We want a tin wind-up walking robot with a sword for the gift and collectors' range: 100 mm tall, within 2 mm, so it lines up with its neighbours on the shelf. People buy these to see them go, so it has to really walk, each foot leaving the table, with the arms rocking and the sword rising and falling. One full wind should give at least 15 seconds and 0.3 m on anything from a polished table to plain wood, without falling over. If somebody holds its feet while it's wound, it should stop and nothing should break. Owners will want to pose the arms by hand.

It goes in a window box 70 mm wide and 85 mm deep inside, and must weigh under 100 g with everything needed to wind it. The winding end has to take the 2.5 mm square of the spare keys we already sell. An adult should wind it easily with finger and thumb, and the sword shouldn't be in the way. It's sold for ages 14 and up and lives indoors, but I don't want a sharp point or a cutting edge on that sword.

Plan on 20,000 a year for three years. I'd like a factory cost of about 4 dollars, with tooling paid off over those three years. We're a metal toy maker: we have moulding, pressing, casting, wire work, machining, plating and painting in house or nearby, suppliers for rubber, electronics, laser cutting and standard hardware, and a good bench crew for hand assembly. Show me what you'd build and tell me where it's weak.

# The design

**Standing on one foot**

Walking decides the layout, so I start with the feet. Each is 13 mm wide and centred 14 mm from the middle, so its inner edge is 7.5 mm off centre. The weight acts near the centre plane. With plain feet the toy would fall inward as soon as the other foot lifts.

Rocking the body over each foot would carry the weight across, but that needs 7.5 mm of sideways sway at every step. I give each sole two flat bars, 2.5 mm wide, that reach 5.3 mm past the centre plane. At the 100 g limit, a heel bar that lands alone takes 0.98 N about 7.15 mm from its root: 0.98 × 7.15 / (2.5 × 0.5² / 6) = 67 MPa, under half the 140 MPa or so at which this mild steel can start to yield.

The left and right bars lie at the same places fore and aft, yet they don't meet, because the legs move half a turn apart. When the soles are level they are far apart lengthwise; when they pass, one clears the other by 1.2 mm or more. I put the rear pair at the heels, 15 mm back, so that it lands with the heel.

A leg swung from a fixed hip won't do. Over ±4.5 mm at about 62 mm radius, its sole rises 4.5² / (2 × 62) = 0.16 mm, which is a shuffle. Instead each leg hangs on an eccentric with 1.6 mm throw, and a slot above slides on a fixed guide pin 22.2 mm away. The foot travels round a loop, 3.2 mm high and ±(1.6 + 39.7 × 1.6 / 22.2) = ±4.5 mm long.

The legs are 0.5 mm steel, in one piece with sole and bars. One-foot standing puts only 0.98 × 6.95 / (12.6 × 0.5² / 6) = 13 MPa into the flat plate at the ankle. Handling is rougher, so four folded flanges stiffen it, and the edge of the skirt's window stops a leg that is pulled outward.

**One spring, forty strides**

If the motor's shafts ran fore and aft, a crown gear would have to turn the drive through a right angle. With all shafts running left to right, the legs hang straight on the ends of the crankshaft. The motor then has to stand upright between them, so its two plates measure 11.4 mm over their flat outer faces.

The mainspring is 5.5 × 0.2 mm strip, 660 mm long. Wound solid it gives about 49 N mm over 6.3 turns, at 6 × 49 / (5.5 × 0.2²) = 1,340 MPa, a stress that needs hardened spring steel. I leave it open, without a barrel to draw and close. Its outer end loops round a flange of the frame, which also pulls the coil away from the crank pinion.

Driven directly, the legs would make six strides. A 52:8 stage gives 6.3 × 6.5 = 41. Torque at the crank is 49 / 6.5 = 7.5 N mm wound and about 3.8 halfway. Lifting a 100 g toy takes 0.98 × 1.6 = 1.6 N mm, which leaves something for arms and friction.

Without a brake the spring would run out in a rush. Two further stages, 44:8 and 40:8, bring the last shaft to 2.1 × 27.5 = 58 turns a second. A fan is the cheapest brake, but two 5 × 4 mm blades at 3.3 mm radius give roughly 0.0001 N mm of drag, and I need about 0.2. So two zinc weights swing out and rub in a steel drum. They trail their pins, so they can't grab. I expect 2.1 crank turns a second fully wound, or 2.6 if oil gets into the drum.

The gears are stamped steel wheels on hobbed brass pinions. The main wheel runs loose on the winding arbor and is driven through a ratchet and pawl. The two later wheels and the brake's carrier each sit on a pinion's own teeth, turned down, and are staked there. The bearings are oiled holes in the plates. The hardest-pressed tooth carries 49 / 10.4 = 4.7 N; even if one 2.2 mm crank bearing took all of it and a held leg's 7.5 / 1.6 = 4.7 N as well, the pressure would be 9.4 / (2.2 × 0.5), about 9 MPa. Ball bearings would buy nothing here.

A bent-wire crankshaft can't pass through closed bearing holes, so mine is straight, with a die-cast eccentric riveted on each end. The flats on the shaft lie parallel to the throw, so one casting serves both sides half a turn apart.

**Arms that move and can be posed**

A pin on the right eccentric, 2.6 mm off the shaft, drives a forked lever on the shoulder rod 12.1 mm away. That rocks both arms through 2 × asin(2.6 / 12.1), nearly 25°. The rod turns with two hubs that run in the body's sides; its holes in the motor plates are 2.9 mm for a 2.2 mm rod, so they don't fight the hubs.

An arm fixed to the rod would pass any hand force to the gears. Each arm is instead clamped under a curved spring washer squeezed to 0.42 mm. I estimate that it slips at 25 N mm, while walking asks about 3.

**Sheet that closes on itself**

A drawn body would be about 42 mm deep on a 42 × 36.5 mm base, a draw ratio above 2, too much for one stroke. I fold a wrap for front, top and back and close it with two flanged side panels. Only the shallow, rounded shapes are drawn: chest, cap, neck, arms, feet and the brake drum. The head is formed in one stroke round its creased face.

Shells are 0.23 mm steel, tinned and lacquered after forming so that the cut edges are covered too. Over 60,000 toys, each 10,000 dollars of dies costs 17 cents a toy, which I accept because a stroke replaces cutting and bending piece by piece. Tabs and rivets replace screws. Bought hardware is limited to an eyelet, washers, clips and a push-on ring. There are no cables.

**From motor to closed body**

The bench crew closes the motor first and tabs it to the skirt. The legs come up through the skirt's windows and swing in over the crankshaft; then the guide pin, its ring and the eccentrics go on. The shoulder rod passes through with its lever. The wrap, already carrying chest and head, is lowered over the motor, and the side panels go on last with their arms. Repair means opening tabs, which survive only a few bends.

**Against the brief**

- Height: met, about 98.5 to 100.5 mm through a stride.
- Box: met. Width is 59.2 mm. With the sword packed forward, depth is under 80 mm, from the sword's 53 mm radius to the heel at its rearmost.
- Mass: met by estimate. I budgeted 73.5 g with the key; adding up the pieces gives about 84 g.
- Feet lifting, arms and sword moving: met, about 3 mm and nearly 25°.
- 15 seconds: to be tested; 41 / 2.1 = 19.5 s at starting speed, but at least the last fifth of the wind is too weak to lift a 100 g toy.
- 0.3 m: to be tested. Without slip, 41 × 17.9 mm is 0.73 m; I count on about half.
- Staying upright on all those tables: to be tested. Above roughly 2.9 crank turns a second I expect it can rock over, so the drum must stay dry, and the bars need setting by hand on each toy.
- Held feet: to be tested. The toy stalls with 4.7 N on the first tooth, which is low, but the riveted joints of the eccentrics and the pawl need a trial.
- Posing: slip torque to be tested.
- Key: the 2.5 mm square is met, but it ends 3 mm inside a 5 mm hole, so the stems of the spare keys must be checked against that. Winding takes 49 / 14 = 3.5 N at each lobe of the bow.
- Sword clear of the key: met as the arms leave assembly, with about 1.2 mm between the elbow and my key's stem at the closest point of the swing. An owner who sets the right arm more than about 15° lower brings the forearm up to the key, and then over its hole. That is still open: the arm needs a stop there, unless you agree to a note telling owners to raise it before winding.
- Sword: no sharp point is met, with a 1.5 mm radius at its blunt tip. Freedom from cutting edges isn't shown: the 0.6 mm sheet is drawn with square edges, and tumbling isn't in the model yet. It has to be specified, and the edges checked for burrs.
- 4 dollars: not costed. Stamping, the shared eccentric, plain bearings and tabs serve it. The 55 pieces put together by hand work against it. Die prices, piece prices and bench minutes have to be added up before release.

Two more weak points: there is no stop lever, and forcing the key backward on a run-down spring can give its first turn a permanent set. The second isn't settled: the spring's tail and the arbor's step must be reshaped to slip that way, or you must tell me whether a winding arrow is enough.

design.py (build123d, millimetres) builds the pieces and their assembly, and ends with product, the parts list, where each made piece names the folder of its shop programs. Its other words: bodies: what moves as one, the first standing still; joins: how the copies of a body hold; joints: a tree, each at 0 in the pose drawn; flexible: thin and springy; loops: pins that close a linkage; couples: gears, screws, belts and cables; followers: pushed along until they touch; springs: their two ends; order: each copy with the way it comes from, and how far; show: about six seconds of the product at work; set: formed after fitting; along: threaded on before the wire is fixed; beside: lies by the product; yearly: how many are made in a year; spec: the ratings, loads, sizes and flows of such a product; drives: what moves each axis; tools: tool points with their payload; balances: it walks, flies, swims or balances. Part 1 of 2:

FILE: design.py
"""Tinplate clockwork robot with a sword. It faces -y, its left is +x, and every shaft runs along x."""
import math
from functools import cache

from build123d import *


# Sheet. Shells are tinplate: steel DC01 under tin and lacquer. Both coats go on after forming, not on the flat sheet
TIN, TIN_R = 0.23, 0.2  # thickness, inner bend radius
PLATE, PLATE_R = 0.5, 0.3
LAP = 0.05  # play under a flange
RELIEF = 0.2  # a flange stops short of its corner
TAB_W, TAB_L = 2.4, 1.6
SLOT_W, SLOT_L = TIN + 2 * TIN_R, TAB_W + 0.4
SWING_SLOT_W = 1.45  # for a tab that lies on the sheet and is pushed in

# Body
BODY_W, BODY_D, BODY_Z0, BODY_Z1, BODY_CHAMFER = 42, 36.5, 27, 69, 3
SIDE_FLANGE, SIDE_TAB_X, SIDE_TAB_ZS, SIDE_TAB_L = 3, 17.3, (32.5, 46, 59.5), 1.1
SKIRT_W, SKIRT_BACK, SKIRT_Z0, SKIRT_Z1 = 38, 15.5, 20, 28
SKIRT_FLANGE, SKIRT_TAB_X, SKIRT_TAB_Z, FLOOR_TAB_W = 2.2, 16.1, 23.6, 8
LEG_WINDOW_X, LEG_WINDOW_Y = (5.7, 13.8), (-16.3, 11.3)  # its outer edge stops a leg that is pulled sideways
KEYHOLE_D = 5
EMBOSS_H, RIB_W = 0.35, 0.8
TOP_RIB_X, TOP_RIB_L, TOP_BEAD_Y, TOP_BEAD_D = 15, 18.4, 11.4, 1.8
BORDER_X, BORDER_Z0, BORDER_Z1 = 15.2, 34.8, 59.5
LAMP_XS, LAMP_Z, LAMP_D, METER = (7.5, 12.8), 30.4, 3.8, (8, 2.2)
WRAP_INSET = TIN + LAP
WRAP_FRONT, WRAP_TOP = WRAP_INSET - BODY_D / 2, BODY_Z1 - WRAP_INSET

# Chest
CHEST_W, CHEST_H, CHEST_Z, CHEST_OUT, CHEST_R = 28.4, 26.6, 49.6, 7, 26
CHEST_TAPER, CHEST_CORNER, CHEST_EDGE, CHEST_TAB_X = (0.9, 0.4), 1.4, 1, 7
GROOVE_W, GROOVE_D = 2.4, 1.1
FIELD_X, FIELD_W, FIELD_H = 6.9, 9.4, 0.25
SWITCH_FIELD, DIAL_FIELD = (4.8, 11), (-11.6, -2.2)  # from the middle of the chest

# Head
HEAD_W, HEAD_D, HEAD_Y, HEAD_Z0, HEAD_H, HEAD_V = 28, 24, 0.5, 72, 22, 1.5
HEAD_R, HEAD_RIM, HEAD_PROP_W = 0.5, 1, 6
EYE = ((12.5, 9, 0.5), (12.5, 18.8, 0.5), (2.4, 18.8, 2.3), (2.4, 14, 3))  # x, height, corner radius
MOUTH_W, MOUTH_H, MOUTH_Z = 15.2, 3.6, 4.7
EAR_D0, EAR_D1, EAR_L, EAR_Z, EAR_RING_W, EAR_RING_H = 9, 6, 7.5, 11.2, 1, 0.2
EAR_SPIGOT_D, EAR_HEAD, EAR_BORE = 5.5, (6.5, 0.35), (4.5, 5.2)  # drilled hollow, and flared inside the head
NECK_W, NECK_D, NECK_FLARE, NECK_R = 19.4, 15.4, 3, 1.5
NECK_TAB_Y, NECK_TAB_W, NECK_PAD, NECK_PAD_H = 4.3, 4, (12.5, 11), 0.5
CAP_W, CAP_D, CAP_H, CAP_TAPER, CAP_CORNER, CAP_EDGE = 26, 21.4, 6, 1.8, 1.6, 1.1
CAP_Y, CAP_CROWN_R, CAP_CROWN_Y = -0.3, 90, -10  # the crown is highest over the brow
CAP_TAB_X, CAP_TAB_W = 7.5, 5
COLLAR_H = 0.6  # upright foot of a pressing, from which its tabs run

# Arms: places from the shoulder rod, with the hand ARM_ANGLES[0] ahead of plumb
ROD_Z, ARM_X, ARM_ANGLES = 48, 22.4, (58, 37)
SHOULDER, ELBOW, FOREARM, HAND = (1.8, 9.6), (1.4, -4.6), (-11.6, -9.8), (-23, -14.3)
ARM_BOSSES = ((SHOULDER, 7.8, 6.4, 1.2), (ELBOW, 5.4, 7.2, 1.4), (FOREARM, 6, 6, 1.1), (HAND, 5.6, 3, 1.5))  # radius, height, edge
ARM_WEBS = ((SHOULDER, ELBOW, 9, 4.4), (ELBOW, FOREARM, 7.2, 4.1), (FOREARM, HAND, 6.6, 2.6))  # width, height
ARM_DRAFT, WEB_EDGE, ARM_BLEND, ARM_MARGIN = 5, 1.3, 0.9, 0.35
ARM_WINDOWS = (((1.8, 10.2), 9.5), (FOREARM, 8.5))  # in the plates, under the shells
BUTTON_R, BUTTON_H = 3.7, 0.6
CLAW_ANGLE, CLAW_EYE_D, CLAW_HALF = 185, 2.6, 35
ARM_TABS = ((0, 100, 2.6), (0, 215, 2.6), (3, 80, 2), (3, 260, 2))  # boss, direction, width
SWORD_AHEAD, SWORD_BEHIND, SWORD_W, SWORD_T, SWORD_ANGLE = 37.5, 11.5, 4, 0.6, 140.5
EYELET_D, EYELET_HEAD_D, EYELET_WALL = 2, 3.7, 0.3
ROD_D, ROD_SQUARE, ROD_SQUARE_X = 2.2, 1.6, (15.8, 19.4)
HUB_D, HUB_X, HUB_SOCKET_L, HUB_COLLAR_D, HUB_SEAT_D, HUB_TAIL_D, HUB_HEAD = 4, 16.6, 3, 6, 2.7, 2.1, (3, 0.4)
CLIP_D, CLIP_GROOVE_D, CLIP_T, CLIP_MOUTH = 7, 3.2, 0.6, 2.7  # retaining washer DIN 6799 3.2
FRICTION_D, FRICTION_BORE, FRICTION_H = 5.5, 2.8, 0.42  # curved spring washer DIN 137 A 2.5, 0.55 or more high when free
BURR_D, BURR_BORE, BURR_T = 5, 2.2, 0.3  # washer ISO 7089 M2
LEVER_X, LEVER_T, LEVER_W, LEVER_SEAT_D, LEVER_COLLAR, LEVER_HEAD = 9.5, 0.8, 5, 2.7, (3.6, 0.6), (3.3, 0.2)

# Legs: heights from the underside of the sole
FOOT_X, FOOT_W, FOOT_TOE, FOOT_HEEL, FOOT_TOP, HEEL_R, FOOT_EDGE = 14, 13, -22.5, 17.5, 8, 4.5, 1.8
FOOT_TAB_YS, FOOT_TAB_W, SOLE_MARGIN = (-10.5, 9.5), 3, 0.35
SOLE_WINDOW = ((14.5, -2.5), 6, 30)
LEG_X, LEG_W, LEG_FLANGE = 6.7, 12.6, 2  # the width is that of the flat, between the flanges
COVER_X, COVER_W, COVER_TOP, COVER_TAB_Z, COVER_R, COVER_TONGUE = 13.2, 11, 22, 18, 0.4, 9
BAR_W, BAR_REACH, TOE_BAR = 2.5, 5.3, -12.5  # each bar steps over its twin, with 1.2 or more between them
HEEL_BAR = 15  # further back, so that it lands with the heel and the toy doesn't roll
LEG_RISE, KNEE_Z, CALF_Z, THIGH_FLANGE_Z, SLOT_RIM = 1.2, 20, 24, (30, 52), 2.4  # the sole's mean height in the body, and the thigh
THIGH_FRONT, THIGH_BACK, SHIN_TOP = ((-15, 40.7), (-13.5, 45.5)), -5.5, (3, 28.5)
LEG_LEAN, LEG_LEAN_Z = 4.5, 13  # while it is hung on the motor

# Clockwork
ARBOR, GUIDE = (0, 34), (-4, 62.3)
THROW, ARM_THROW = 1.6, 2.6
CRANK_POSE = -60  # the right crank's direction, from +y toward +z
STAGES = ((0.4, 52, 8, 145), (0.3, 44, 8, 85), (0.3, 40, 8, 48))  # module, wheel, pinion, direction to the next shaft
SHIFT, BACKLASH, PRESSURE_ANGLE = 0.3, 0.08, 20
FRAME_X, FRAME_FRONT, FRAME_BACK, FRAME_HEEL = 5.2, -13.5, 15.5, 11.5
POST_Y, LUG_Y, LUG_H = (-8, 3.5), (-1, 1.5), 0.3  # a post props the body's top, and its lug stands in a slot under the neck
FRONT_KNEE, REAR_KNEE = (FRAME_FRONT, 51), ((POST_Y[1], 52), (FRAME_BACK, 41.5), (FRAME_BACK, 29.5))
FRAME_TAB_YS, TONGUE_W, TONGUE_L = (-9, 8), 3, 1.7
WINDOWS = (((4, 23), (9.5, 23), (12, 30), (12, 40.5), (3.5, 48), (3.5, 37)), ((-10.3, 23), (-4, 23), (-4, 36), (-10.3, 34.5)),
           ((-6, 38.5), (1, 38), (1, 44.5), (-6, 46)))
ANCHOR_Z, FRONT_SPACER_Z, TOP_SPACER_Z = (31, 39), (23, 29), (57, 63)
RUNNER, RUNNER_DS = (0, 26), (3, 4)  # two bosses on each plate, here and round the guide pin, on which the leg slides
PLAY, END_FLOAT, PIVOT_END, PIVOT_D = 0.1, 0.15, 6.1, 1.2
JOURNAL_D, CRANK_SEAT_D, CRANK_FLAT, CRANK_HEAD = 2.2, 1.7, 0.3, (2.4, 0.25)
SHEAVE_D, CRANK_FLANGE, ARM_PIN = 6.4, (8.2, 0.7), (1.8, 2.9)
GUIDE_D, GUIDE_HEAD, GUIDE_TAIL = 2, (4.5, 0.7), (1.5, 1.6)
ARBOR_D, ARBOR_SQUARE, ARBOR_SQUARE_X, ARBOR_CORE_D, ARBOR_COLLAR = 3, 2.5, (-18, -11), 4.6, (6, 0.5)
ARBOR_SEAT_D, ARBOR_NECK_D, ARBOR_PIVOT_D, ARBOR_HEAD = 3.4, 2.4, 2, (3.8, 0.25)
SPRING_W, SPRING_T, SPRING_R = 5.5, 0.2, 3
SPRING_COILS = ((7, 0.48, 0.34), (8, 0.76, 0.54))  # from the inside: turns, pitch away from the crank pinion, pitch toward it
SPRING_TAIL, SPRING_TAIL_R = 0.5, 0.3
SPRING_LOOP_R, SPRING_LOOP_LIP, SPRING_LOOP_PLAY = 0.9, 1.5, 0.6  # the outer end, round the frame's rear flange
STEP_FACE, STEP_W = 0.12, 2
MAIN_X, MAIN_T, WHEEL_X, THIRD_X, WHEEL_T = 1.05, 0.6, 4.25, -3.8, 0.4
CLICK_X = MAIN_X + MAIN_T + LAP
RATCHET_TEETH, RATCHET_R = 10, (2.8, 3.6)
PAWL_AT, PAWL_R, PAWL_BACK = (4.6, 3.9), 1.6, 4.8
RIVET_STEPS, RIVET_SET = ((1.2, -MAIN_T, 0), (1.6, 0, 0.7), (2.1, 0.7, 1.4), (3.2, 1.4, 1.7)), (1.8, 0.3)  # tail, pawl, spring, head
RIVET_TAIL_D, RIVET_D = RIVET_STEPS[0][0], RIVET_STEPS[1][0]
CLICK_WIRE, CLICK_R, CLICK_PITCH, CLICK_WRAP, CLICK_HEADING, CLICK_LEGS, CLICK_BEND_R = 0.2, 1.2, 0.22, 700, -35, (3.45, 4), 0.4
STUB_H, STAKE_T, PINION_HUB_D = 0.35, 0.2, 1.7
# The governor's two weights swing out and rub in a drum: fully wound, the crank makes 2.1 turns a second, or 2.6 if the drum is oily
CARRIER_X, CARRIER_T, CARRIER_HUB_D, CARRIER_W, CARRIER_PIN_D, CARRIER_PIN_R = 1.3, 0.9, 4.2, 2.2, 1.3, 3.2
WEIGHT_R, WEIGHT_T, WEIGHT_SPAN = (1.75, 4.7), 2.7, (25, -135)  # the span is from its pin, which leads
DRUM_D, DRUM_H, DRUM_EDGE, DRUM_HOLE_D, DRUM_TABS, DRUM_TAB_W = 10.3, 4.7, 0.8, 4, (30, 150, 270), 2
WASHER_D, WASHER_T, WASHER_GRIP, WASHER_SLOT = 6, 0.25, 0.08, (2, 0.5)  # toothed push-on ring ZA 1.5
KEY_D, KEY_STEM, KEY_SOCKET_L, KEY_T, KEY_LOBE_D, KEY_LOBE_Y = 4.4, 21, 7.5, 1.1, 11, 7
KEY_AT, KEY_TURN = (31, 14), 45


def polar(length, angle, start=(0, 0)):
    return (start[0] + length * math.cos(math.radians(angle)), start[1] + length * math.sin(math.radians(angle)))


def direction(a, b):
    return math.degrees(math.atan2(b[1] - a[1], b[0] - a[0]))


SHAFTS, PHASES = [ARBOR], [0]  # a phase is where a shaft's first tooth points, so that the teeth mesh
for module, wheel, teeth, way in STAGES:
    SHAFTS.append(polar(module * (wheel + teeth) / 2, way, SHAFTS[-1]))
    PHASES.append(way + 180 + (180 + (way - PHASES[-1]) * wheel) / teeth)
_, CRANK, THIRD, GOVERNOR = SHAFTS
ROD = (0, ROD_Z)
CRANK_ANGLE = PHASES[1] + 45 * round((CRANK_POSE - PHASES[1]) / 45)
RIGHT_PIN, LEFT_PIN, ARM_DRIVE = (polar(throw, CRANK_ANGLE, CRANK) for throw in (THROW, -THROW, ARM_THROW))
LEVER_ANGLE, GUIDE_ANGLE = direction(ROD, ARM_DRIVE), direction(CRANK, GUIDE)
HIP, HIP_SLOT = ((y, z - LEG_RISE) for y, z in (CRANK, GUIDE))  # in a leg
SHOULDER_X = FRAME_X - END_FLOAT
CRANK_X, LEG_OUT = FRAME_X + PLATE + END_FLOAT, LEG_X + PLATE + PLAY  # a crank's inner face; its flange and the guide pin's head


# ---------------------------------------------------------------- sheet features

def outline(corners):
    """A polygon whose corners may carry a radius: (x, y) or (x, y, r)."""
    if sum(a[0] * b[1] - a[1] * b[0] for a, b in zip(corners, [*corners[1:], corners[0]])) < 0:
        corners = corners[::-1]
    with BuildSketch() as sketch:
        Polygon(*[c[:2] for c in corners], align=None)
        for c in corners:
            if len(c) > 2:
                fillet(sketch.vertices().sort_by_distance(c[:2])[0], c[2])
    return sketch.sketch


def rounded(width, height, radius):
    with BuildSketch() as sketch:
        if 2 * radius < min(width, height):
            RectangleRounded(width, height, radius)
        elif width == height:
            Circle(radius)
        else:
            SlotOverall(max(width, height), min(width, height), rotation=90 * (height > width))
    return sketch.sketch


def disc(diameter):
    return rounded(diameter, diameter, diameter / 2)


def square(across_flats, diameter):
    """A square on a shaft, with its corners left round."""
    with BuildSketch() as sketch:
        Rectangle(across_flats, across_flats)
        Circle(diameter / 2, mode=Mode.INTERSECT)
    return sketch.sketch


def pad(plane, sketch, start, end, mode=Mode.ADD):
    extrude(plane.offset(start) * sketch, amount=end - start, dir=plane.z_dir, mode=mode)


def cut(plane, sketch, start, end):
    pad(plane, sketch, start, end, Mode.SUBTRACT)


def slot(at, width, height):
    return Pos(*at) * rounded(width, height, TIN_R)


def fold(plane, path, start, end, t=TIN, r=TIN_R):
    """Adds a strip of sheet whose middle runs along the path, with a bend at each corner."""
    points = [Vector(p) for p in path]
    ways = [(b - a).normalized() for a, b in zip(points, points[1:])]
    left, right = [], []
    for point, a, b in zip(points, [ways[0], *ways], [*ways, ways[-1]]):
        mitre = Vector(-a.Y - b.Y, a.X + b.X) * (t / 2 / (1 + a.dot(b)))
        turn = a.cross(b).Z
        for row, side in ((left, 1), (right, -1)):
            corner = point + mitre * side
            row.append((corner.X, corner.Y) + ((r if turn * side > 0 else r + t,) if abs(turn) > 1e-6 else ()))
    pad(plane, outline(right + left[::-1]), start, end)


def tab(plane, path, middle, width, closed, t=TIN, r=TIN_R):
    """A strip whose last, square bend is only closed at assembly."""
    if not closed:
        a, b, c = map(Vector, path[-3:])
        tip = b + (b - a).normalized() * ((c - b).length - (2 - math.pi / 2) * (r + t / 2))
        path = [*path[:-2], (tip.X, tip.Y)]
    fold(plane, path, middle - width / 2, middle + width / 2, t, r)


def edge_plane(origin, along, outward):
    """The plane of a flange's section: x points out of the sheet's edge, z runs along the edge."""
    return Plane(origin, x_dir=outward, z_dir=along)


def emboss(plane, length, width, radius, height, t=TIN):
    """A flat-topped boss with walls at 45 degrees, raised from the plane of the sheet's upper face."""
    foot = rounded(length + 2 * height, width + 2 * height, radius + height)
    for level, mode in ((0, Mode.ADD), (-t, Mode.SUBTRACT)):
        extrude(plane.offset(level) * foot, amount=height, taper=45, mode=mode)


def stake(seat, head, z, way, closed, core=0):
    """The end of a seat at z: spread into a head (diameter, height), or still standing proud."""
    core_area = math.pi * core**2 / 4
    proud = head[1] * (math.pi * head[0] ** 2 / 4 - core_area) / (seat.area - core_area)
    pad(Plane.XY, disc(head[0]) if closed else seat, *sorted((z, z + way * (head[1] if closed else proud))))


def turned(steps, lead=0.2):
    """Adds a shaft along z from steps (diameter, from, to), with a lead-in at each end."""
    corners = [(d / 2, z) for d, *zs in steps for z in zs]
    (r0, z0), (r1, z1) = corners[0], corners[-1]
    corners = [(0, z0), (r0 - lead, z0), (r0, z0 + lead), *corners[1:-1], (r1, z1 - lead), (r1 - lead, z1), (0, z1)]
    revolve(Plane.XZ * outline(corners), Axis.Z)


def flats(across, start, end):
    """Cuts a square on a shaft along z."""
    with BuildSketch() as waste:
        Circle(2 * across)
        Rectangle(across, across, mode=Mode.SUBTRACT)
    cut(Plane.XY, waste.sketch, start, end)


def rim_tabs(places, through, closed):
    """Tabs on a pressing's rim at z = 0: (point on the wall's outside, outward direction, width, reach).
    Each passes a sheet of that thickness and is folded inward under it."""
    for (x, y), angle, width, reach in places:
        outward = Vector(polar(1, angle))
        plane = edge_plane((x, y, 0), outward.cross(Vector(0, 0, 1)), outward)
        under = -through - TIN / 2
        tab(plane, [(-TIN / 2, 0.2), (-TIN / 2, under), (-reach, under)], 0, width, closed)


# ---------------------------------------------------------------- body

def body_outline(inset):
    """Front foot, chamfered shoulders and rear foot of the body's side, in (y, z)."""
    y, top, chamfer_leg = BODY_D / 2 - inset, BODY_Z1 - inset, BODY_CHAMFER - inset * (1 - math.tan(math.pi / 8))
    half = [(y, BODY_Z0 + inset), (y, top - chamfer_leg), (y - chamfer_leg, top)]
    return [(-u, v) for u, v in half] + half[::-1]


def wrap_embosses():
    """Plane, length, width and corner radius of each boss of the body wrap."""
    def front(x, z, along=(1, 0, 0)):
        return Plane((x, WRAP_FRONT, z), x_dir=along, z_dir=(0, -1, 0))

    def top(x, y):
        return Plane((x, y, WRAP_TOP), x_dir=(0, 1, 0), z_dir=(0, 0, 1))

    upright = (BORDER_Z0 + 1.2 + BORDER_Z1) / 2, BORDER_Z1 - BORDER_Z0 - 2
    bosses = [(front(0, BORDER_Z0), 2 * BORDER_X + RIB_W, RIB_W, RIB_W / 2), (front(0, LAMP_Z + 0.5), *METER, 0.3)]
    for side in (-1, 1):
        bosses.append((top(side * TOP_RIB_X, 0), TOP_RIB_L, RIB_W, RIB_W / 2))
        bosses += [(top(side * TOP_RIB_X, end * TOP_BEAD_Y), TOP_BEAD_D, TOP_BEAD_D, TOP_BEAD_D / 2) for end in (-1, 1)]
        bosses.append((front(side * BORDER_X, upright[0], (0, 0, 1)), upright[1], RIB_W, RIB_W / 2))
        bosses += [(front(side * x, LAMP_Z), LAMP_D, LAMP_D, LAMP_D / 2) for x in LAMP_XS]
    return bosses


def make_body_wrap(closed=True):
    """Front, top and back in one strip. The back steps in to the skirt"""
    middle = body_outline(WRAP_INSET + TIN / 2)
    front, back, top = middle[0][0], SKIRT_BACK - WRAP_INSET - TIN / 2, WRAP_TOP - TIN / 2
    foot, step, under = SKIRT_Z0 + TIN, middle[-1][1], SKIRT_Z0 - TIN / 2
    half, waist = BODY_W / 2 - TIN - 0.3, SKIRT_W / 2 - TIN - 0.3
    with BuildPart() as wrap:
        fold(Plane.YZ, [(front, foot), *middle[1:], (back, step), (back, foot)], -half, half, r=0.3)
        for side in (-1, 1):
            notch = [(side * waist, 0), (side * waist, step + 1, TIN_R), (side * BODY_W, step + 1), (side * BODY_W, 0)]
            cut(Plane.XZ, outline(notch), -BODY_D, BODY_D)
            for x, z in [*[(SIDE_TAB_X, z) for z in SIDE_TAB_ZS], (SKIRT_TAB_X, SKIRT_TAB_Z)]:
                cut(Plane.XZ, slot((side * (x + (SLOT_W - SWING_SLOT_W) / 2), z), SWING_SLOT_W, SLOT_L), -BODY_D, BODY_D)
            for end in (-1, 1):
                cut(Plane.XZ, slot((side * CHEST_TAB_X, CHEST_Z + end * (CHEST_H - TIN) / 2), SLOT_L, SLOT_W), 0, BODY_D)
            cut(Plane.XY, slot((side * (FRAME_X + PLATE / 2), sum(LUG_Y) / 2), PLATE + 0.4, LUG_Y[1] - LUG_Y[0] + 0.5), top - 1, top + 1)
            # two tongues are cut from the top and rise through the neck
            root, over = NECK_TAB_Y + 0.9, WRAP_TOP + NECK_PAD_H + 1.5 * TIN
            cut(Plane.XY, slot((0, side * (root - 2.1)), NECK_TAB_W + 1.2, 4.2), top - 1, top + 1)
            path = [(side * (root + 0.5), top), (side * NECK_TAB_Y, top), (side * NECK_TAB_Y, over), (side * (NECK_TAB_Y - TAB_L), over)]
            tab(Plane.YZ, path, 0, NECK_TAB_W, closed)
        for y, inward in ((front, 1), (back, -1)):
            tab(Plane.YZ, [(y, foot + 1), (y, under), (y + inward * TAB_L, under)], 0, FLOOR_TAB_W, closed)
        for plane, *sizes in wrap_embosses():
            emboss(plane, *sizes, EMBOSS_H)
    return wrap.part


def side_panel(closed):
    """The left side: a flat face with six flanges, which lap over the wrap."""
    face, bend = BODY_W / 2 - TIN / 2, TIN + TIN_R
    corners = body_outline(bend)
    with BuildPart() as panel:
        pad(Plane.YZ, outline(corners), face - TIN / 2, face + TIN / 2)
        for k, (a, b) in enumerate(zip(corners, corners[1:] + corners[:1])):
            along = Vector(0, b[0] - a[0], b[1] - a[1])
            plane = edge_plane((0, *a), along, Vector(1, 0, 0).cross(along))  # its y is the body's x
            root = [(-0.5, face), (bend - TIN / 2, face)]
            reach = BODY_W / 2 - SIDE_FLANGE if k < 5 else SKIRT_W / 2 + 2 * LAP
            fold(plane, [*root, (root[1][0], reach)], RELIEF, along.length - RELIEF)
            for z in SIDE_TAB_ZS if k in (0, 4) else ():
                tab(plane, [(root[1][0], reach + 0.5), (root[1][0], SIDE_TAB_X), (root[1][0] - SIDE_TAB_L, SIDE_TAB_X)], abs(z - a[1]), TAB_W, closed)
        cut(Plane.YZ, Pos(*ROD) * disc(HUB_D + 1.5 * PLAY), face - 1, face + 1)
    return panel.part


def make_left_side(closed=True):
    return side_panel(closed)


def make_right_side(closed=True):
    with BuildPart() as panel:
        add(side_panel(closed))
        mirror(about=Plane.YZ, mode=Mode.REPLACE)
        cut(Plane.YZ, Pos(*ARBOR) * disc(KEYHOLE_D), -BODY_W, 0)
    return panel.part


def make_skirt(closed=True):
    """A channel under the body. Its floor carries the motor and lets the legs through"""
    wall, floor, bend = SKIRT_W / 2 - TIN / 2, SKIRT_Z0 + TIN / 2, TIN + TIN_R
    front, back = bend - BODY_D / 2, SKIRT_BACK - bend
    with BuildPart() as skirt:
        fold(Plane.XZ, [(-wall, SKIRT_Z1), (-wall, floor), (wall, floor), (wall, SKIRT_Z1)], -back, -front)
        for side in (-1, 1):
            for y, outward in ((front, -1), (back, 1)):
                lap = y + outward * (bend - TIN / 2)
                reach = side * (SKIRT_W / 2 - SKIRT_FLANGE)
                fold(Plane.XY, [(side * wall, y - outward), (side * wall, lap), (reach, lap)], SKIRT_Z0 + 0.8, BODY_Z0 - RELIEF)
                path = [(reach + side * 0.5, lap), (side * SKIRT_TAB_X, lap), (side * SKIRT_TAB_X, lap - outward * SIDE_TAB_L)]
                tab(Plane.XY, path, SKIRT_TAB_Z, TAB_W, closed)
            window = [(side * LEG_WINDOW_X[i], LEG_WINDOW_Y[k], 0.8) for i, k in ((0, 0), (1, 0), (1, 1), (0, 1))]
            cut(Plane.XY, outline(window), floor - 1, floor + 1)
            for y in FRAME_TAB_YS:  # notches for the motor's tabs
                cut(Plane.XY, slot((side * (FRAME_X - PLATE_R + 1), y), 2, TONGUE_W + 0.3), floor - 1, floor + 1)
        for y in (front, back):
            cut(Plane.XY, slot((0, y), FLOOR_TAB_W + 0.6, 0.6), floor - 1, floor + 1)
    return skirt.part


@cache
def chest_form(inset, below=0):
    """The twin chest, rim on z = 0, y upward; inset gives the inside of the sheet."""
    width, height, radius = CHEST_W - 2 * inset, CHEST_H - 2 * inset, CHEST_R - inset
    axis = Plane.YZ.shift_origin((0, 0, CHEST_OUT - CHEST_R))
    rim = rounded(width, height, CHEST_CORNER - inset)
    with BuildPart() as form:
        crown = rounded(width - 2 * CHEST_TAPER[0], height - 2 * CHEST_TAPER[1], CHEST_CORNER - inset)
        loft([Pos(0, 0, COLLAR_H) * rim, Pos(0, 0, CHEST_OUT + 0.5) * crown], ruled=True)
        pad(axis, disc(2 * radius), -CHEST_W, CHEST_W, Mode.INTERSECT)
        fillet(form.faces().sort_by(Axis.Z)[-1].edges(), CHEST_EDGE - inset)
        pad(Plane.XY, rim, -below, COLLAR_H)
        groove = [(-GROOVE_W, CHEST_R + GROOVE_D), (0, CHEST_R - GROOVE_D - inset * 1.4, 0.6 + inset), (GROOVE_W, CHEST_R + GROOVE_D)]
        groove = [(x + math.copysign(1.5 * inset, x) * bool(x), *rest) for x, *rest in groove]
        revolve(Pos(axis.origin) * outline(groove), Axis(axis.origin, (1, 0, 0)), mode=Mode.SUBTRACT)
        for side in (-1, 1):
            for (low, high), rise in ((SWITCH_FIELD, FIELD_H), (DIAL_FIELD, -FIELD_H)):
                add(chest_field(side, low, high, rise, inset), mode=Mode.ADD if rise > 0 else Mode.SUBTRACT)
    return form.part


def chest_field(side, low, high, rise, inset):
    """A panel that follows the chest's curve, raised or sunk, with sloping edges."""
    centre, radius = CHEST_OUT - CHEST_R, CHEST_R - inset
    grow = -math.copysign(0.4 * inset, rise)
    ends = [math.degrees(math.asin(y / CHEST_R)) for y in (low - grow, high + grow)]
    half, skin, buried = FIELD_W / 2 + grow, radius + rise, radius - rise
    with BuildPart() as field:
        section = [(side * FIELD_X + x, r) for x, r in ((-half, skin), (half, skin), (half + 2 * FIELD_H, buried), (-half - 2 * FIELD_H, buried))]
        revolve(Pos(0, 0, centre) * outline(section), Axis((0, 0, centre), (1, 0, 0)))
        (a, b), (c, d) = [[polar(r, 90 - e, (0, centre)) for e in (ends[0] - g, ends[1] + g)] for r, g in ((skin, 0), (buried, 1.1))]
        far = [(2 * p[0] - q[0] + 5 * (p[0] - q[0]), 2 * p[1] - q[1] + 5 * (p[1] - q[1])) for p, q in ((a, c), (b, d), (d, b), (c, a))]
        pad(Plane.YZ, outline(far), -CHEST_W, CHEST_W, Mode.INTERSECT)
    return field.part


def make_chest(closed=True):
    with BuildPart() as chest:
        add(chest_form(0))
        add(chest_form(TIN, 1), mode=Mode.SUBTRACT)
        rim_tabs([((side * CHEST_TAB_X, end * CHEST_H / 2), end * 90, TAB_W, TAB_L) for side in (-1, 1) for end in (-1, 1)], TIN, closed)
    return chest.part


# ---------------------------------------------------------------- head (origin: middle of its lower edge)

def head_plan(inset):
    """Rear right corner, round the creased face, to the rear left corner."""
    slope = math.atan2(HEAD_V, HEAD_W / 2)
    x, nose = HEAD_W / 2 - inset, -HEAD_D / 2 - HEAD_V + inset / math.cos(slope)
    cheek = nose + x * math.tan(slope)
    return [(-x, HEAD_D / 2 - inset), (-x, cheek), (0, nose), (x, cheek), (x, HEAD_D / 2 - inset)]


@cache
def head_form(inset, low, high, rear):
    """The solid head between two heights, with raised eyes and a sunk mouth."""
    right, cheek, nose, left_cheek, left = head_plan(inset)
    plan = outline([(right[0], rear), (*cheek, HEAD_R + TIN - inset), (*nose, HEAD_R + TIN - inset), (*left_cheek, HEAD_R + TIN - inset), (left[0], rear)])
    shrink = inset * math.tan(math.pi / 8)
    with BuildPart() as eye:
        face = Plane((*nose, 0), x_dir=Vector(left_cheek) - Vector(nose), z_dir=(HEAD_V, -HEAD_W / 2, 0))
        with BuildSketch(face):
            add(outline(EYE))
            offset(amount=EMBOSS_H - shrink)
        extrude(amount=EMBOSS_H, taper=45)
    with BuildPart() as mouth:
        mouth_sizes = [(MOUTH_W + 2 * (shrink + g), MOUTH_H + 2 * (shrink + g), 0.5 + shrink + g) for g in (-EMBOSS_H, EMBOSS_H)]
        loft([face.offset(level) * Pos(0, MOUTH_Z) * rounded(*sizes) for level, sizes in zip((-EMBOSS_H, EMBOSS_H), mouth_sizes)], ruled=True)
        split(bisect_by=Plane.YZ)
    with BuildPart() as form:
        pad(Plane.XY, plan, low, high)
        add([eye.part, eye.part.mirror(Plane.YZ)])
        add([mouth.part, mouth.part.mirror(Plane.YZ)], mode=Mode.SUBTRACT)
    return form.part


def make_head_shell(closed=True):
    """Face and cheeks in one pressing. The cheeks' rims are closed over the neck and the head's back."""
    bend = TIN + TIN_R
    low, high, rear = bend, HEAD_H - bend, HEAD_D / 2 - bend
    plan = head_plan(TIN / 2)
    with BuildPart() as head:
        add(head_form(0, low, high, rear))
        add(head_form(TIN, -1, HEAD_H + 1, HEAD_D), mode=Mode.SUBTRACT)
        for k, (a, b) in enumerate(zip(plan, plan[1:])):
            along = Vector(b) - Vector(a)
            plane = edge_plane((*a, 0), -along, along.cross(Vector(0, 0, 1)))  # its y is the head's z
            gaps = [(1.3, 1), (1, 0.3), (0.3, 1), (1, 1.3)][k]
            for root, edge in ((low + 0.5, TIN / 2), (high - 0.5, HEAD_H - TIN / 2)):
                path = [(0, root * plane.y_dir.Z), (0, edge * plane.y_dir.Z), (TIN / 2 - HEAD_RIM, edge * plane.y_dir.Z)]
                tab(plane, path, -(along.length + gaps[0] - gaps[1]) / 2, along.length - sum(gaps), closed or k in (1, 2))
        for side, (x, y) in ((-1, plan[0]), (1, plan[-1])):
            tab(Plane.XY, [(x, rear - 0.5), (x, y), (x - side * HEAD_RIM, y)], HEAD_H / 2, HEAD_H - 2 * LAP, closed)
            inside = Plane((side * (HEAD_W / 2 - TIN), 0, EAR_Z), x_dir=(0, 1, 0), z_dir=(-side, 0, 0))
            for level, mode in ((0, Mode.ADD), (-TIN, Mode.SUBTRACT)) if closed else ():  # the staking die sinks a ring round the ear
                ring = [(EAR_D0 / 2 + EAR_RING_W * u, level + EAR_RING_H * v) for u, v in ((0, 0), (0.3, 1), (0.7, 1), (1, 0))]
                revolve(inside.location * (Plane.XZ * outline(ring)), Axis(inside.origin, inside.z_dir), mode=mode)
            cut(inside, disc(EAR_SPIGOT_D + PLAY), -1, 1)
    return head.part


def make_head_back():
    """Back and roof of the head, with a prop that stands on the neck behind the face"""
    rear, roof, foot, half = HEAD_D / 2 - 1.5 * TIN, HEAD_H - 1.5 * TIN, 2 * TIN, HEAD_W / 2 - TIN - TIN_R
    brow = -HEAD_D / 2 + 0.7
    with BuildPart() as back:
        fold(Plane.YZ, [(rear, foot), (rear, roof), (brow + 1, roof)], -half, half)
        fold(Plane.YZ, [(brow + 2, roof), (brow, roof), (brow, foot)], -HEAD_PROP_W / 2, HEAD_PROP_W / 2)
        nose = head_plan(TIN + TIN_R)[2][1]
        for side in (-1, 1):
            inner = HEAD_PROP_W / 2 + 0.5
            ledge = [(side * x, nose + x * HEAD_V / (HEAD_W / 2), TIN_R) for x in (inner, half)]
            pad(Plane.XY, outline([*ledge, (side * half, 0), (side * inner, 0)]), roof - TIN / 2, roof + TIN / 2)
            for end in (-1, 1):
                cut(Plane.XY, slot((side * CAP_TAB_X, CAP_Y + end * (CAP_D - TIN) / 2), CAP_TAB_W + 0.4, SLOT_W), roof - 1, roof + 1)
    return back.part


@cache
def cap_form(inset, below=0):
    width, depth, corner = CAP_W - 2 * inset, CAP_D - 2 * inset, CAP_CORNER - inset
    rim = rounded(width, depth, corner)
    with BuildPart() as form:
        loft([Pos(0, 0, COLLAR_H) * rim, Pos(0, 0, CAP_H + 0.5) * rounded(width - 2 * CAP_TAPER, depth - 2 * CAP_TAPER, corner)], ruled=True)
        with Locations((0, CAP_CROWN_Y, CAP_H - CAP_CROWN_R)):
            Sphere(CAP_CROWN_R - inset, rotation=(90, 0, 0), mode=Mode.INTERSECT)
        fillet(form.faces().sort_by(Axis.Z)[-1].edges(), CAP_EDGE - inset)
        pad(Plane.XY, rim, -below, COLLAR_H)
    return form.part


def make_cap(closed=True):
    with BuildPart() as cap:
        add(cap_form(0))
        add(cap_form(TIN, 1), mode=Mode.SUBTRACT)
        rim_tabs([((side * CAP_TAB_X, end * CAP_D / 2), end * 90, CAP_TAB_W, TAB_L) for side in (-1, 1) for end in (-1, 1)], TIN, closed)
    return cap.part


NECK_H = HEAD_Z0 + TIN - WRAP_TOP  # from its floor to the underside of its rim


@cache
def neck_form(inset):
    """The funnel under the head, floor on z = 0."""
    shrink = inset * math.tan(math.pi / 8)
    with BuildPart() as form:
        ends = ((inset, -2 * shrink), (NECK_H + inset, 2 * (NECK_FLARE - shrink)))
        loft([Pos(0, 0, z) * rounded(NECK_W + g, NECK_D + g, NECK_R - shrink) for z, g in ends], ruled=True)
        fillet(form.edges().group_by(Axis.Z)[0], 0.8 - inset)
        grow = NECK_PAD_H + shrink
        seat = rounded(NECK_PAD[0] + 2 * grow, NECK_PAD[1] + 2 * grow, 1 + grow)
        extrude(Pos(0, -HEAD_Y, inset) * seat, amount=NECK_PAD_H, taper=45, mode=Mode.SUBTRACT)
    return form.part


def make_neck():
    with BuildPart() as neck:
        rim = [(x, HEAD_D / 2 - TIN - 2 * LAP if y > 0 else y, 0.5) for x, y in head_plan(TIN + 2 * LAP)]
        pad(Plane.XY, outline(rim), NECK_H, NECK_H + TIN)
        add(neck_form(0))
        add(neck_form(TIN), mode=Mode.SUBTRACT)
        for end in (-1, 1):
            cut(Plane.XY, slot((0, end * NECK_TAB_Y - HEAD_Y), NECK_TAB_W + 0.3, SLOT_W), -1, 1)
    return neck.part


def make_ear(closed=True):
    with BuildPart() as ear:
        revolve(Plane.XZ * outline([(0, 0), (EAR_D0 / 2, 0), (EAR_D0 / 2, 0.4), (EAR_D1 / 2, EAR_L, 0.3), (0, EAR_L)]), Axis.Z)
        pad(Plane.XY, disc(EAR_SPIGOT_D), -TIN, 0)
        stake(disc(EAR_SPIGOT_D), EAR_HEAD, -TIN, -1, closed, EAR_BORE[0])
        radius, depth = EAR_BORE[0] / 2, EAR_BORE[1]
        revolve(Plane.XZ * outline([(0, -2), (radius, -2), (radius, depth), (0, depth + radius / math.tan(math.radians(59)))]), Axis.Z, mode=Mode.SUBTRACT)
    return ear.part


# ---------------------------------------------------------------- arms (drawn as the left one: x backward, y up, z outward)

def web_plane(a, b):
    """Across the web from a to b."""
    along = Vector(b) - Vector(a)
    return Plane((*a, 0), x_dir=Vector(0, 0, 1).cross(along), z_dir=along), along.length


@cache
def arm_form(inset, below=0):
    """Four cups, each blended into the web that leads to it."""
    lean = math.tan(math.radians(ARM_DRAFT))
    with BuildPart() as form:
        for (at, radius, height, edge), seam in zip(ARM_BOSSES, (60, 340, 110, 200)):
            r, h = radius - inset, height - inset
            top = [(0, h)]
            if at == SHOULDER:
                top = [(BUTTON_R - 0.4 * inset, h), (BUTTON_R - 1.6, h + BUTTON_H, 3 - inset), (0, h + BUTTON_H)]
            section = [(0, COLLAR_H), (r, COLLAR_H), (r - lean * (h - COLLAR_H), h, edge - inset), *top]
            revolve(Pos(*at) * Rot(0, 0, seam) * (Plane.XZ * outline(section)), Axis((*at, 0), (0, 0, 1)))
        for a, b, width, height in ARM_WEBS:
            w, h = width / 2 - inset, height - inset
            half = [(w, COLLAR_H), (w - lean * (h - COLLAR_H), h, WEB_EDGE - inset)]
            plane, length = web_plane(a, b)
            pad(plane, outline(half + [(-x, *rest) for x, *rest in half[::-1]]), 0, length)
            fillet([edge for edge in form.edges(Select.NEW) if edge.center().Z > COLLAR_H + 0.1], ARM_BLEND + inset)
        extrude(form.faces().sort_by(Axis.Z)[0], amount=COLLAR_H + below)
        # the claw is sunk into the hand
        with BuildSketch(Plane((*HAND, ARM_BOSSES[3][2] - FIELD_H - inset), x_dir=polar(1, CLAW_ANGLE))):
            reach = ARM_BOSSES[3][1] + 2
            with Locations((-1, 0)):
                Circle(CLAW_EYE_D / 2)
            add(outline([(-0.8, 0), polar(reach, -CLAW_HALF), polar(reach, CLAW_HALF)]))
            offset(amount=0.1 + inset)
        extrude(amount=1, mode=Mode.SUBTRACT)
    return form.part


def arm_tab_places():
    return [(polar(ARM_BOSSES[boss][1] - 0.05, angle, ARM_BOSSES[boss][0]), angle, width, TAB_L) for boss, angle, width in ARM_TABS]


SWORD_PLACE = Pos(*HAND) * Rot(0, 0, SWORD_ANGLE)
SWORD_NOTCH = (2 * ARM_BOSSES[3][1] + 2, SWORD_W + 2 * PLAY, SWORD_T + PLAY)


def arm_shell(closed):
    with BuildPart() as shell:
        add(arm_form(0))
        add(arm_form(TIN, 1), mode=Mode.SUBTRACT)
        rim_tabs(arm_tab_places(), PLATE, closed)
    return shell.part


def make_left_arm_shell(closed=True):
    return arm_shell(closed)


def make_right_arm_shell(closed=True):
    with BuildPart() as shell:
        add(arm_shell(closed))
        cut(Plane.XY, SWORD_PLACE * rounded(*SWORD_NOTCH[:2], TIN_R), 0, SWORD_NOTCH[2])
        mirror(about=Plane.XY, mode=Mode.REPLACE)
    return shell.part


def arm_plate(eyelet):
    with BuildPart() as plate:
        with BuildSketch() as sketch:
            for at, radius, *_ in ARM_BOSSES:
                with Locations(at):
                    Circle(radius + ARM_MARGIN)
            for a, b, width, _ in ARM_WEBS:
                with Locations(((a[0] + b[0]) / 2, (a[1] + b[1]) / 2)):
                    Rectangle(math.dist(a, b), width + 2 * ARM_MARGIN, rotation=direction(a, b))
            for at, angle, width, _ in arm_tab_places():
                add(Pos(*polar(1 - TIN - TIN_R, angle, at)) * Rot(0, 0, angle) * rounded(2, width + 0.5, 0.3), mode=Mode.SUBTRACT)
            for at, d in (((0, 0), HUB_SEAT_D + PLAY), *ARM_WINDOWS):
                with Locations(at):
                    Circle(d / 2, mode=Mode.SUBTRACT)
            if eyelet:
                with Locations(HAND):
                    Circle((EYELET_D + PLAY) / 2, mode=Mode.SUBTRACT)
        extrude(amount=PLATE)
    return plate.part


def make_right_arm_plate():
    return arm_plate(eyelet=True)


def make_left_arm_plate():
    return arm_plate(eyelet=False)


def make_sword():
    half = [(-SWORD_BEHIND, SWORD_W / 2, 0.7), (SWORD_AHEAD - 1, SWORD_W / 2, 0.7)]
    with BuildPart() as sword:
        pad(Plane.XY, outline([*half, (SWORD_AHEAD, 0, 1.5), *[(x, -y, r) for x, y, r in half[::-1]]]), 0, SWORD_T)
        Hole((EYELET_D + PLAY) / 2)
    return sword.part


def make_eyelet():
    """Tubular brass rivet DIN 7340, as set."""
    bore, shank, head, grip = EYELET_D / 2 - EYELET_WALL, EYELET_D / 2, EYELET_HEAD_D / 2, SWORD_T + PLATE
    section = [(bore, -0.4, 0.25), (head, -0.4, 0.3), (head, 0), (shank, 0), (shank, grip), (head, grip), (head, grip + 0.4, 0.3), (bore, grip + 0.4, 0.25)]
    with BuildPart() as eyelet:
        revolve(Plane.XZ * outline(section), Axis.Z)
    return eyelet.part


def make_shoulder_rod(closed=True):
    """Carries the lever on a knurl. Its square ends stand in the arms' hubs"""
    (shoulder, end), lever_seat = ROD_SQUARE_X, disc(LEVER_SEAT_D)
    with BuildPart() as rod:
        turned([(ROD_D, -end, end)], 0.5)
        for way in (-1, 1):
            flats(ROD_SQUARE, *sorted((way * shoulder, way * end)))
        pad(Plane.XY, disc(LEVER_COLLAR[0]), LEVER_X - LEVER_COLLAR[1], LEVER_X)
        pad(Plane.XY, lever_seat, LEVER_X, LEVER_X + LEVER_T)
        stake(lever_seat, LEVER_HEAD, LEVER_X + LEVER_T, 1, closed, ROD_D)
    return rod.part


CLIP_X, BURR_X = BODY_W / 2 - TIN - PLAY - CLIP_T, ARM_X + FRICTION_H
HUB_STEPS = [(HUB_D, HUB_X, BODY_W / 2 + PLAY), (HUB_COLLAR_D, BODY_W / 2 + PLAY, ARM_X - PLATE), (HUB_SEAT_D, ARM_X - PLATE, BURR_X),
             (HUB_TAIL_D, BURR_X, BURR_X + BURR_T)]
HUB_GROOVE = (CLIP_X - LAP, CLIP_X + CLIP_T)


def make_arm_hub(closed=True):
    """Runs in the body's side. A washer is riveted down on its step, which sets the squeeze of the spring washer:
    the arm slips at about 25 N mm, and walking asks 3"""
    with BuildPart() as hub:
        for d, start, end in HUB_STEPS:
            pad(Plane.XY, disc(d), start, end)
        chamfer(hub.edges().sort_by(Axis.Z)[0], 0.3)
        stake(disc(HUB_TAIL_D), HUB_HEAD, BURR_X + BURR_T, 1, closed)
        cut(Plane.XY, disc(HUB_COLLAR_D) - disc(CLIP_GROOVE_D), *HUB_GROOVE)
        cut(Plane.XY, rounded(ROD_SQUARE + PLAY, ROD_SQUARE + PLAY, 0.1), HUB_X, HUB_X + HUB_SOCKET_L)
    return hub.part


def make_spring_washer():
    with BuildPart() as washer:
        pad(Plane.XY, disc(FRICTION_D), 0, FRICTION_H)
        Hole(FRICTION_BORE / 2)
    return washer.part


def make_plain_washer():
    with BuildPart() as washer:
        pad(Plane.XY, disc(BURR_D), 0, BURR_T)
        Hole(BURR_BORE / 2)
    return washer.part


def make_hub_clip():
    with BuildPart() as clip:
        with BuildSketch():
            Circle(CLIP_D / 2)
            Circle(CLIP_GROOVE_D / 2, mode=Mode.SUBTRACT)
            Rectangle(CLIP_D, CLIP_MOUTH, align=(Align.MIN, Align.CENTER), mode=Mode.SUBTRACT)
        extrude(amount=CLIP_T)
    return clip.part


def make_arm_lever():
    """Its fork rides on the pin of the right crank, so the sword arm swings upward from its pose and leaves the keyhole free"""
    reach = math.dist(ROD, CRANK)
    tip = reach + ARM_THROW + 1.5
    with BuildPart() as lever:
        with BuildSketch():
            Circle(LEVER_W / 2)
            add(outline([(0, -LEVER_W / 2), (tip, -LEVER_W / 2, 0.8), (tip, LEVER_W / 2, 0.8), (0, LEVER_W / 2)]))
            with Locations((reach + ARM_THROW, 0)):
                SlotCenterToCenter(4 * ARM_THROW + 0.6, ARM_PIN[0] + 2 * PLAY, mode=Mode.SUBTRACT)
            Circle(LEVER_SEAT_D / 2, mode=Mode.SUBTRACT)
        extrude(amount=LEVER_T)
    return lever.part


# ---------------------------------------------------------------- legs (drawn as the left one; origin: on the centre plane, level with the sole)

def foot_plan(grow):
    with BuildSketch() as plan:
        half, ball = FOOT_W / 2 + grow, FOOT_TOE + FOOT_W / 2
        with Locations((FOOT_X, ball)):
            Circle(half)
        heel = [(FOOT_X + side * half, FOOT_HEEL + grow, HEEL_R + grow) for side in (1, -1)]
        add(outline([(FOOT_X - half, ball), (FOOT_X + half, ball), *heel]))
    return plan.sketch


@cache
def foot_form(inset, below=0):
    """Rim on z = 0."""
    with BuildPart() as form:
        pad(Plane.XY, foot_plan(-inset), -below, FOOT_TOP - PLATE - inset)
        fillet(form.edges().group_by(Axis.Z)[-1], FOOT_EDGE - inset)
    return form.part


FOOT_SLOT = ((COVER_X - TIN / 2, 0), SLOT_W, COVER_W + 1.2)


def make_left_foot(closed=True):
    with BuildPart() as foot:
        add(foot_form(0))
        add(foot_form(TIN, 1), mode=Mode.SUBTRACT)
        rim_tabs([((FOOT_X + FOOT_W / 2, y), 0, FOOT_TAB_W, TAB_L) for y in FOOT_TAB_YS], PLATE, closed)
        cut(Plane.XY, slot(*FOOT_SLOT), 1, FOOT_TOP)
    return foot.part


def make_right_foot(closed=True):
    with BuildPart() as foot:
        add(make_left_foot(closed))
        mirror(about=Plane.YZ, mode=Mode.REPLACE)
    return foot.part


def make_leg_cover(closed=True):
    wall, cheek, plate = COVER_X - TIN / 2, COVER_W / 2 - TIN / 2, LEG_X + PLATE
    with BuildPart() as cover:
        fold(Plane.XY, [(plate, -cheek), (wall, -cheek), (wall, cheek), (plate, cheek)], FOOT_TOP, COVER_TOP, r=COVER_R)
        for end in (-1, 1):
            path = [(plate + 1, end * cheek), (LEG_X - TIN / 2, end * cheek), (LEG_X - TIN / 2, end * (cheek - TAB_L))]
            tab(Plane.XY, path, COVER_TAB_Z, TAB_W, closed)
        under = FOOT_TOP - 1.5 * TIN
        tab(Plane.XZ, [(wall, FOOT_TOP + 1), (wall, under), (wall + TAB_L, under)], 0, COVER_TONGUE, closed)
    return cover.part

def make_left_leg_plate():
    """Sole, balance bars and leg in one piece, stiffened by four flanges. Above the skirt it leans forward to its crank"""
    shin, half, bend = LEG_X + PLATE / 2, LEG_W / 2, PLATE + PLATE_R
    ankle, slot_l = FOOT_TOP + 0.3, 2 * THROW + 0.5
    knee, calf, (hip, haunch) = (-half, KNEE_Z), (half, CALF_Z), THIGH_FRONT
    low, high = ((THIGH_BACK, z) for z in THIGH_FLANGE_Z)
    top = polar(slot_l / 2, GUIDE_ANGLE, HIP_SLOT)
    rim = [polar(SLOT_RIM, GUIDE_ANGLE + 90, top), polar(SLOT_RIM, GUIDE_ANGLE - 90, top), polar(SLOT_RIM, GUIDE_ANGLE - 90, polar(-2 * slot_l, GUIDE_ANGLE, top))]
    with BuildPart() as leg:
        with BuildSketch():
            add(foot_plan(SOLE_MARGIN))
            notch = rounded(2, FOOT_TAB_YS[1] - FOOT_TAB_YS[0] + FOOT_TAB_W + 0.4, 0.3)
            add(Pos(FOOT_X + FOOT_W / 2 - TIN - TIN_R + 1, sum(FOOT_TAB_YS) / 2) * notch, mode=Mode.SUBTRACT)
            add(Pos(shin, 0) * rounded(2, LEG_W + 1.2, 0.3), mode=Mode.SUBTRACT)
            add(Pos(*SOLE_WINDOW[0]) * rounded(*SOLE_WINDOW[1:], SOLE_WINDOW[1] / 2), mode=Mode.SUBTRACT)
            with Locations(*[((LEG_X + 3 - BAR_REACH) / 2, y) for y in (TOE_BAR, HEEL_BAR)]):
                SlotOverall(LEG_X + 3 + BAR_REACH, BAR_W)
        extrude(amount=PLATE)
        fold(Plane.XZ, [(LEG_X + 3, PLATE / 2), (shin, PLATE / 2), (shin, ankle)], -half, half, PLATE, PLATE_R)
        blade = [(-half, ankle), knee, (*hip, 3), (*haunch, 3), *rim, high, low, (THIGH_BACK + 1, SHIN_TOP[1], 1), (*SHIN_TOP, 2), calf, (half, ankle)]
        pad(Plane.YZ, outline(blade), LEG_X, LEG_X + PLATE)
        pad(Plane.YZ, Pos(*top) * disc(2 * SLOT_RIM), LEG_X, LEG_X + PLATE)
        for a, b, gaps in (((-half, ankle), knee, (0, 0.8)), (knee, hip, (0.8, 2)), (high, low, (0.5, 0.5)), (calf, (half, ankle), (0.5, 0))):
            along = Vector(0, b[0] - a[0], b[1] - a[1])
            plane = edge_plane((0, *a), along, Vector(1, 0, 0).cross(along))  # its y is the body's x
            path = [(-0.5, shin), (bend - PLATE / 2, shin), (bend - PLATE / 2, LEG_X + LEG_FLANGE)]
            fold(plane, path, gaps[0], along.length - gaps[1], PLATE, PLATE_R)
        bore = GUIDE_D + 1.5 * PLAY
        cut(Plane.YZ, Pos(*HIP) * disc(SHEAVE_D + 2 * PLAY), 0, FOOT_X)
        cut(Plane.YZ, Pos(*HIP_SLOT) * Rot(0, 0, GUIDE_ANGLE) * rounded(bore + slot_l, bore, bore / 2), 0, FOOT_X)
        for end in (-1, 1):
            cut(Plane.YZ, slot((end * (COVER_W - TIN) / 2, COVER_TAB_Z), SLOT_W, SLOT_L), 0, LEG_X + PLATE)
    return leg.part


def make_right_leg_plate():
    with BuildPart() as leg:
        add(make_left_leg_plate())
        mirror(about=Plane.YZ, mode=Mode.REPLACE)
    return leg.part


# ---------------------------------------------------------------- clockwork (round pieces: z is the body's x)

FRAME_FOOT = SKIRT_Z0 + TIN
# spacer flanges of the frame: the y of the outer face, the way that it faces, the span along the edge
SPACERS = ((FRAME_BACK, 1, ANCHOR_Z), (FRAME_FRONT, -1, FRONT_SPACER_Z), (POST_Y[1], 1, TOP_SPACER_Z))


def frame_bosses(side):
    """Plane, length, width, corner radius and height of the two bosses that a leg slides on."""
    return [(Plane((side * (FRAME_X + PLATE), *at), x_dir=(0, 1, 0), z_dir=(side, 0, 0)), d, d, d / 2, LEG_X - PLAY - FRAME_X - PLATE)
            for at, d in zip((RUNNER, GUIDE), RUNNER_DS)]


def frame_side(side, closed):
    """Adds one plate of the motor, with its bearing holes and the tabs that pass through the skirt."""
    middle, under = side * (FRAME_X + PLATE / 2), SKIRT_Z0 - PLATE / 2
    prop, tip = WRAP_TOP - TIN - LAP, WRAP_TOP + LUG_H
    lug = [(LUG_Y[0], prop), (LUG_Y[0], tip), (LUG_Y[1], tip), (LUG_Y[1], prop)]
    corners = [(POST_Y[1], prop), *REAR_KNEE, (FRAME_HEEL, FRAME_FOOT), (FRAME_FRONT, FRAME_FOOT), FRONT_KNEE, (POST_Y[0], prop)]
    pad(Plane.YZ, outline([(*corner, 0.8) for corner in corners] + [(*corner, 0.25) for corner in lug]), middle - PLATE / 2, middle + PLATE / 2)
    for boss in frame_bosses(side):
        emboss(*boss, PLATE)
    arbor_d = ARBOR_D if side < 0 else ARBOR_PIVOT_D
    for at, d in ((ARBOR, arbor_d), (CRANK, JOURNAL_D), (THIRD, PIVOT_D), (GOVERNOR, PIVOT_D), (GUIDE, GUIDE_D), (ROD, ROD_D + 0.6)):
        cut(Plane.YZ, Pos(*at) * disc(d + PLAY), middle - 2, middle + 2)
    for window in WINDOWS:
        cut(Plane.YZ, outline([(*corner, 1.5) for corner in window]), middle - 1, middle + 1)
    for y in FRAME_TAB_YS:
        tab(Plane.XZ, [(middle, FRAME_FOOT + 1), (middle, under), (middle - side * TONGUE_L, under)], -y, TONGUE_W, closed, PLATE, PLATE_R)


def make_frame_plate(closed=True):
    """The right plate. Three flanges space the cover; the rear one anchors the mainspring."""
    own, over = -FRAME_X - PLATE / 2, FRAME_X + 1.5 * PLATE
    with BuildPart() as plate:
        frame_side(-1, closed)
        for y, outward, (low, high) in SPACERS:
            middle = y - outward * PLATE / 2
            cut(Plane.YZ, Pos(y, (low + high) / 2) * rounded(2.4, high - low + 1.2, 0.3), own - 1, own + 1)
            fold(Plane.XY, [(own, y - 2 * outward), (own, middle), (FRAME_X, middle)], low, high, PLATE, PLATE_R)
            path = [(FRAME_X - 1, middle), (over, middle), (over, middle - outward * TONGUE_L)]
            tab(Plane.XY, path, (low + high) / 2, TONGUE_W, closed, PLATE, PLATE_R)
    return plate.part


def make_frame_cover(closed=True):
    with BuildPart() as cover:
        frame_side(1, closed)
        for y, _, span in SPACERS:
            cut(Plane.YZ, Pos(y, sum(span) / 2) * rounded(2 * (PLATE + PLATE_R), TONGUE_W + PLAY, 0.25), 0, 2 * FRAME_X)
        for angle in DRUM_TABS:
            place = Pos(*polar((DRUM_D - TIN) / 2 - LAP, angle, GOVERNOR)) * Rot(0, 0, angle)
            cut(Plane.YZ, place * rounded(SLOT_W, DRUM_TAB_W + 3 * PLAY, TIN_R), 0, 2 * FRAME_X)
    return cover.part


GUIDE_STEPS = [(GUIDE_HEAD[0], -LEG_OUT - GUIDE_HEAD[1], -LEG_OUT), (GUIDE_D, -LEG_OUT, LEG_OUT), (GUIDE_TAIL[0], LEG_OUT, LEG_OUT + GUIDE_TAIL[1])]


def make_guide_pin():
    """Passes through both legs and the frame. The retaining washer is pushed home against its shoulder."""
    with BuildPart() as pin:
        turned(GUIDE_STEPS)
    return pin.part


COLLAR_X = (MAIN_X - LAP - ARBOR_COLLAR[1], MAIN_X - LAP)
SPRING_X, SPRING_WAY = COLLAR_X[0] - LAP - SPRING_W, STAGES[0][3] - 180
SPRING_CORE_R = (ARBOR_CORE_D + SPRING_T) / 2 + 0.02
ARBOR_STEPS = [(ARBOR_D, ARBOR_SQUARE_X[0], -SHOULDER_X), (ARBOR_CORE_D, -SHOULDER_X, COLLAR_X[0]), (ARBOR_COLLAR[0], *COLLAR_X),
               (ARBOR_SEAT_D, COLLAR_X[1], CLICK_X), (ARBOR_NECK_D, CLICK_X, SHOULDER_X), (ARBOR_PIVOT_D, SHOULDER_X, PIVOT_END)]
STEP_FLOOR, STEP_SPAN = ARBOR_D / 2 + LAP, (-SHOULDER_X - STEP_W, COLLAR_X[0] - 0.4)


def make_winding_arbor(closed=True):
    """The 2.5 square takes the key. A step along the core drives the mainspring's tail."""
    ratchet_face, seat = CLICK_X + MAIN_T, square(ARBOR_SQUARE, ARBOR_SEAT_D)
    start, end, middle = *STEP_SPAN, STEP_FACE + STEP_W / 2
    with BuildPart() as arbor:
        turned(ARBOR_STEPS, 0.3)
        flats(ARBOR_SQUARE, *ARBOR_SQUARE_X)
        cut(Plane.YZ, Pos(middle, (start + end) / 2) * rounded(STEP_W, end - start + STEP_W, STEP_W / 2), STEP_FLOOR, ARBOR_COLLAR[0])
        pad(Plane.XY, seat, CLICK_X, ratchet_face)
        stake(seat, ARBOR_HEAD, ratchet_face, 1, closed, ARBOR_NECK_D)
    return arbor.part


def mainspring_path():
    """Its start, and its moves from the inner end outward: (length of a straight) or (radius, angle of a bend).
    The pitch grows outward, so that winding strains all turns alike."""
    radii = [SPRING_CORE_R, SPRING_R]
    for pitch in [pitch for turns, *pitches in SPRING_COILS for pitch in pitches * turns][1:]:
        radii.append(radii[-1] + pitch / 2)
    last_way = SPRING_WAY + 180
    y, z = polar(sum(2 * r * (-1) ** k for k, r in enumerate(radii)) - SPRING_CORE_R, last_way, ARBOR)
    last_r = (FRAME_BACK - PLATE / 2 - SPRING_LOOP_R - y) / (1 - math.cos(math.radians(last_way)))
    seat = math.sqrt((SPRING_LOOP_R - SPRING_T / 2) ** 2 - PLATE**2 / 4)  # from the flange's edge to the centre of the bend that lies on it
    low, high = ANCHOR_Z[0] + seat, ANCHOR_Z[1] - seat + SPRING_LOOP_PLAY
    drop = z - last_r * math.sin(math.radians(last_way)) - low
    loop = [(SPRING_LOOP_R, 180), (high - low,), (SPRING_LOOP_R, 180), (SPRING_LOOP_LIP,)]
    moves = [(SPRING_TAIL,), (SPRING_TAIL_R, -90), *[(r, -180) for r in radii], (last_r, -last_way), (drop,), *loop]
    return polar(SPRING_TAIL_R, SPRING_WAY + 90, polar(SPRING_CORE_R - SPRING_TAIL_R - SPRING_TAIL, SPRING_WAY)), moves


def make_mainspring():
    """Blackened strip, drawn run down. Its tail lies at the arbor's step; its outer end is looped round both edges of the frame's rear flange,
    which holds it whichever way the key is turned, and draws the coil away from the crank pinion as it is wound."""
    point, moves = mainspring_path()
    heading = SPRING_WAY
    with BuildPart() as spring:
        with BuildSketch():
            with BuildLine():
                Line(*[polar(SPRING_T / 2, heading + across, point) for across in (90, -90)])
                for size, *bend in moves:
                    if bend:
                        inward = math.copysign(90, bend[0])
                        centre = polar(size, heading + inward, point)
                        for r in (size - SPRING_T / 2, size + SPRING_T / 2):
                            ThreePointArc(*[polar(r, heading - inward + bend[0] * k / 2, centre) for k in range(3)])
                        heading += bend[0]
                        point = polar(size, heading - inward, centre)
                    else:
                        start, point = point, polar(size, heading, point)
                        for across in (90, -90):
                            Line(*[polar(SPRING_T / 2, heading + across, p) for p in (start, point)])
                Line(*[polar(SPRING_T / 2, heading + across, point) for across in (90, -90)])
            make_face()
        extrude(amount=SPRING_W, dir=(0, 0, 1))
    return spring.part


def gear_radii(module, teeth, shift):
    """Root and tip."""
    return module * (teeth / 2 + shift - 1.25), module * (teeth / 2 + shift + 1)
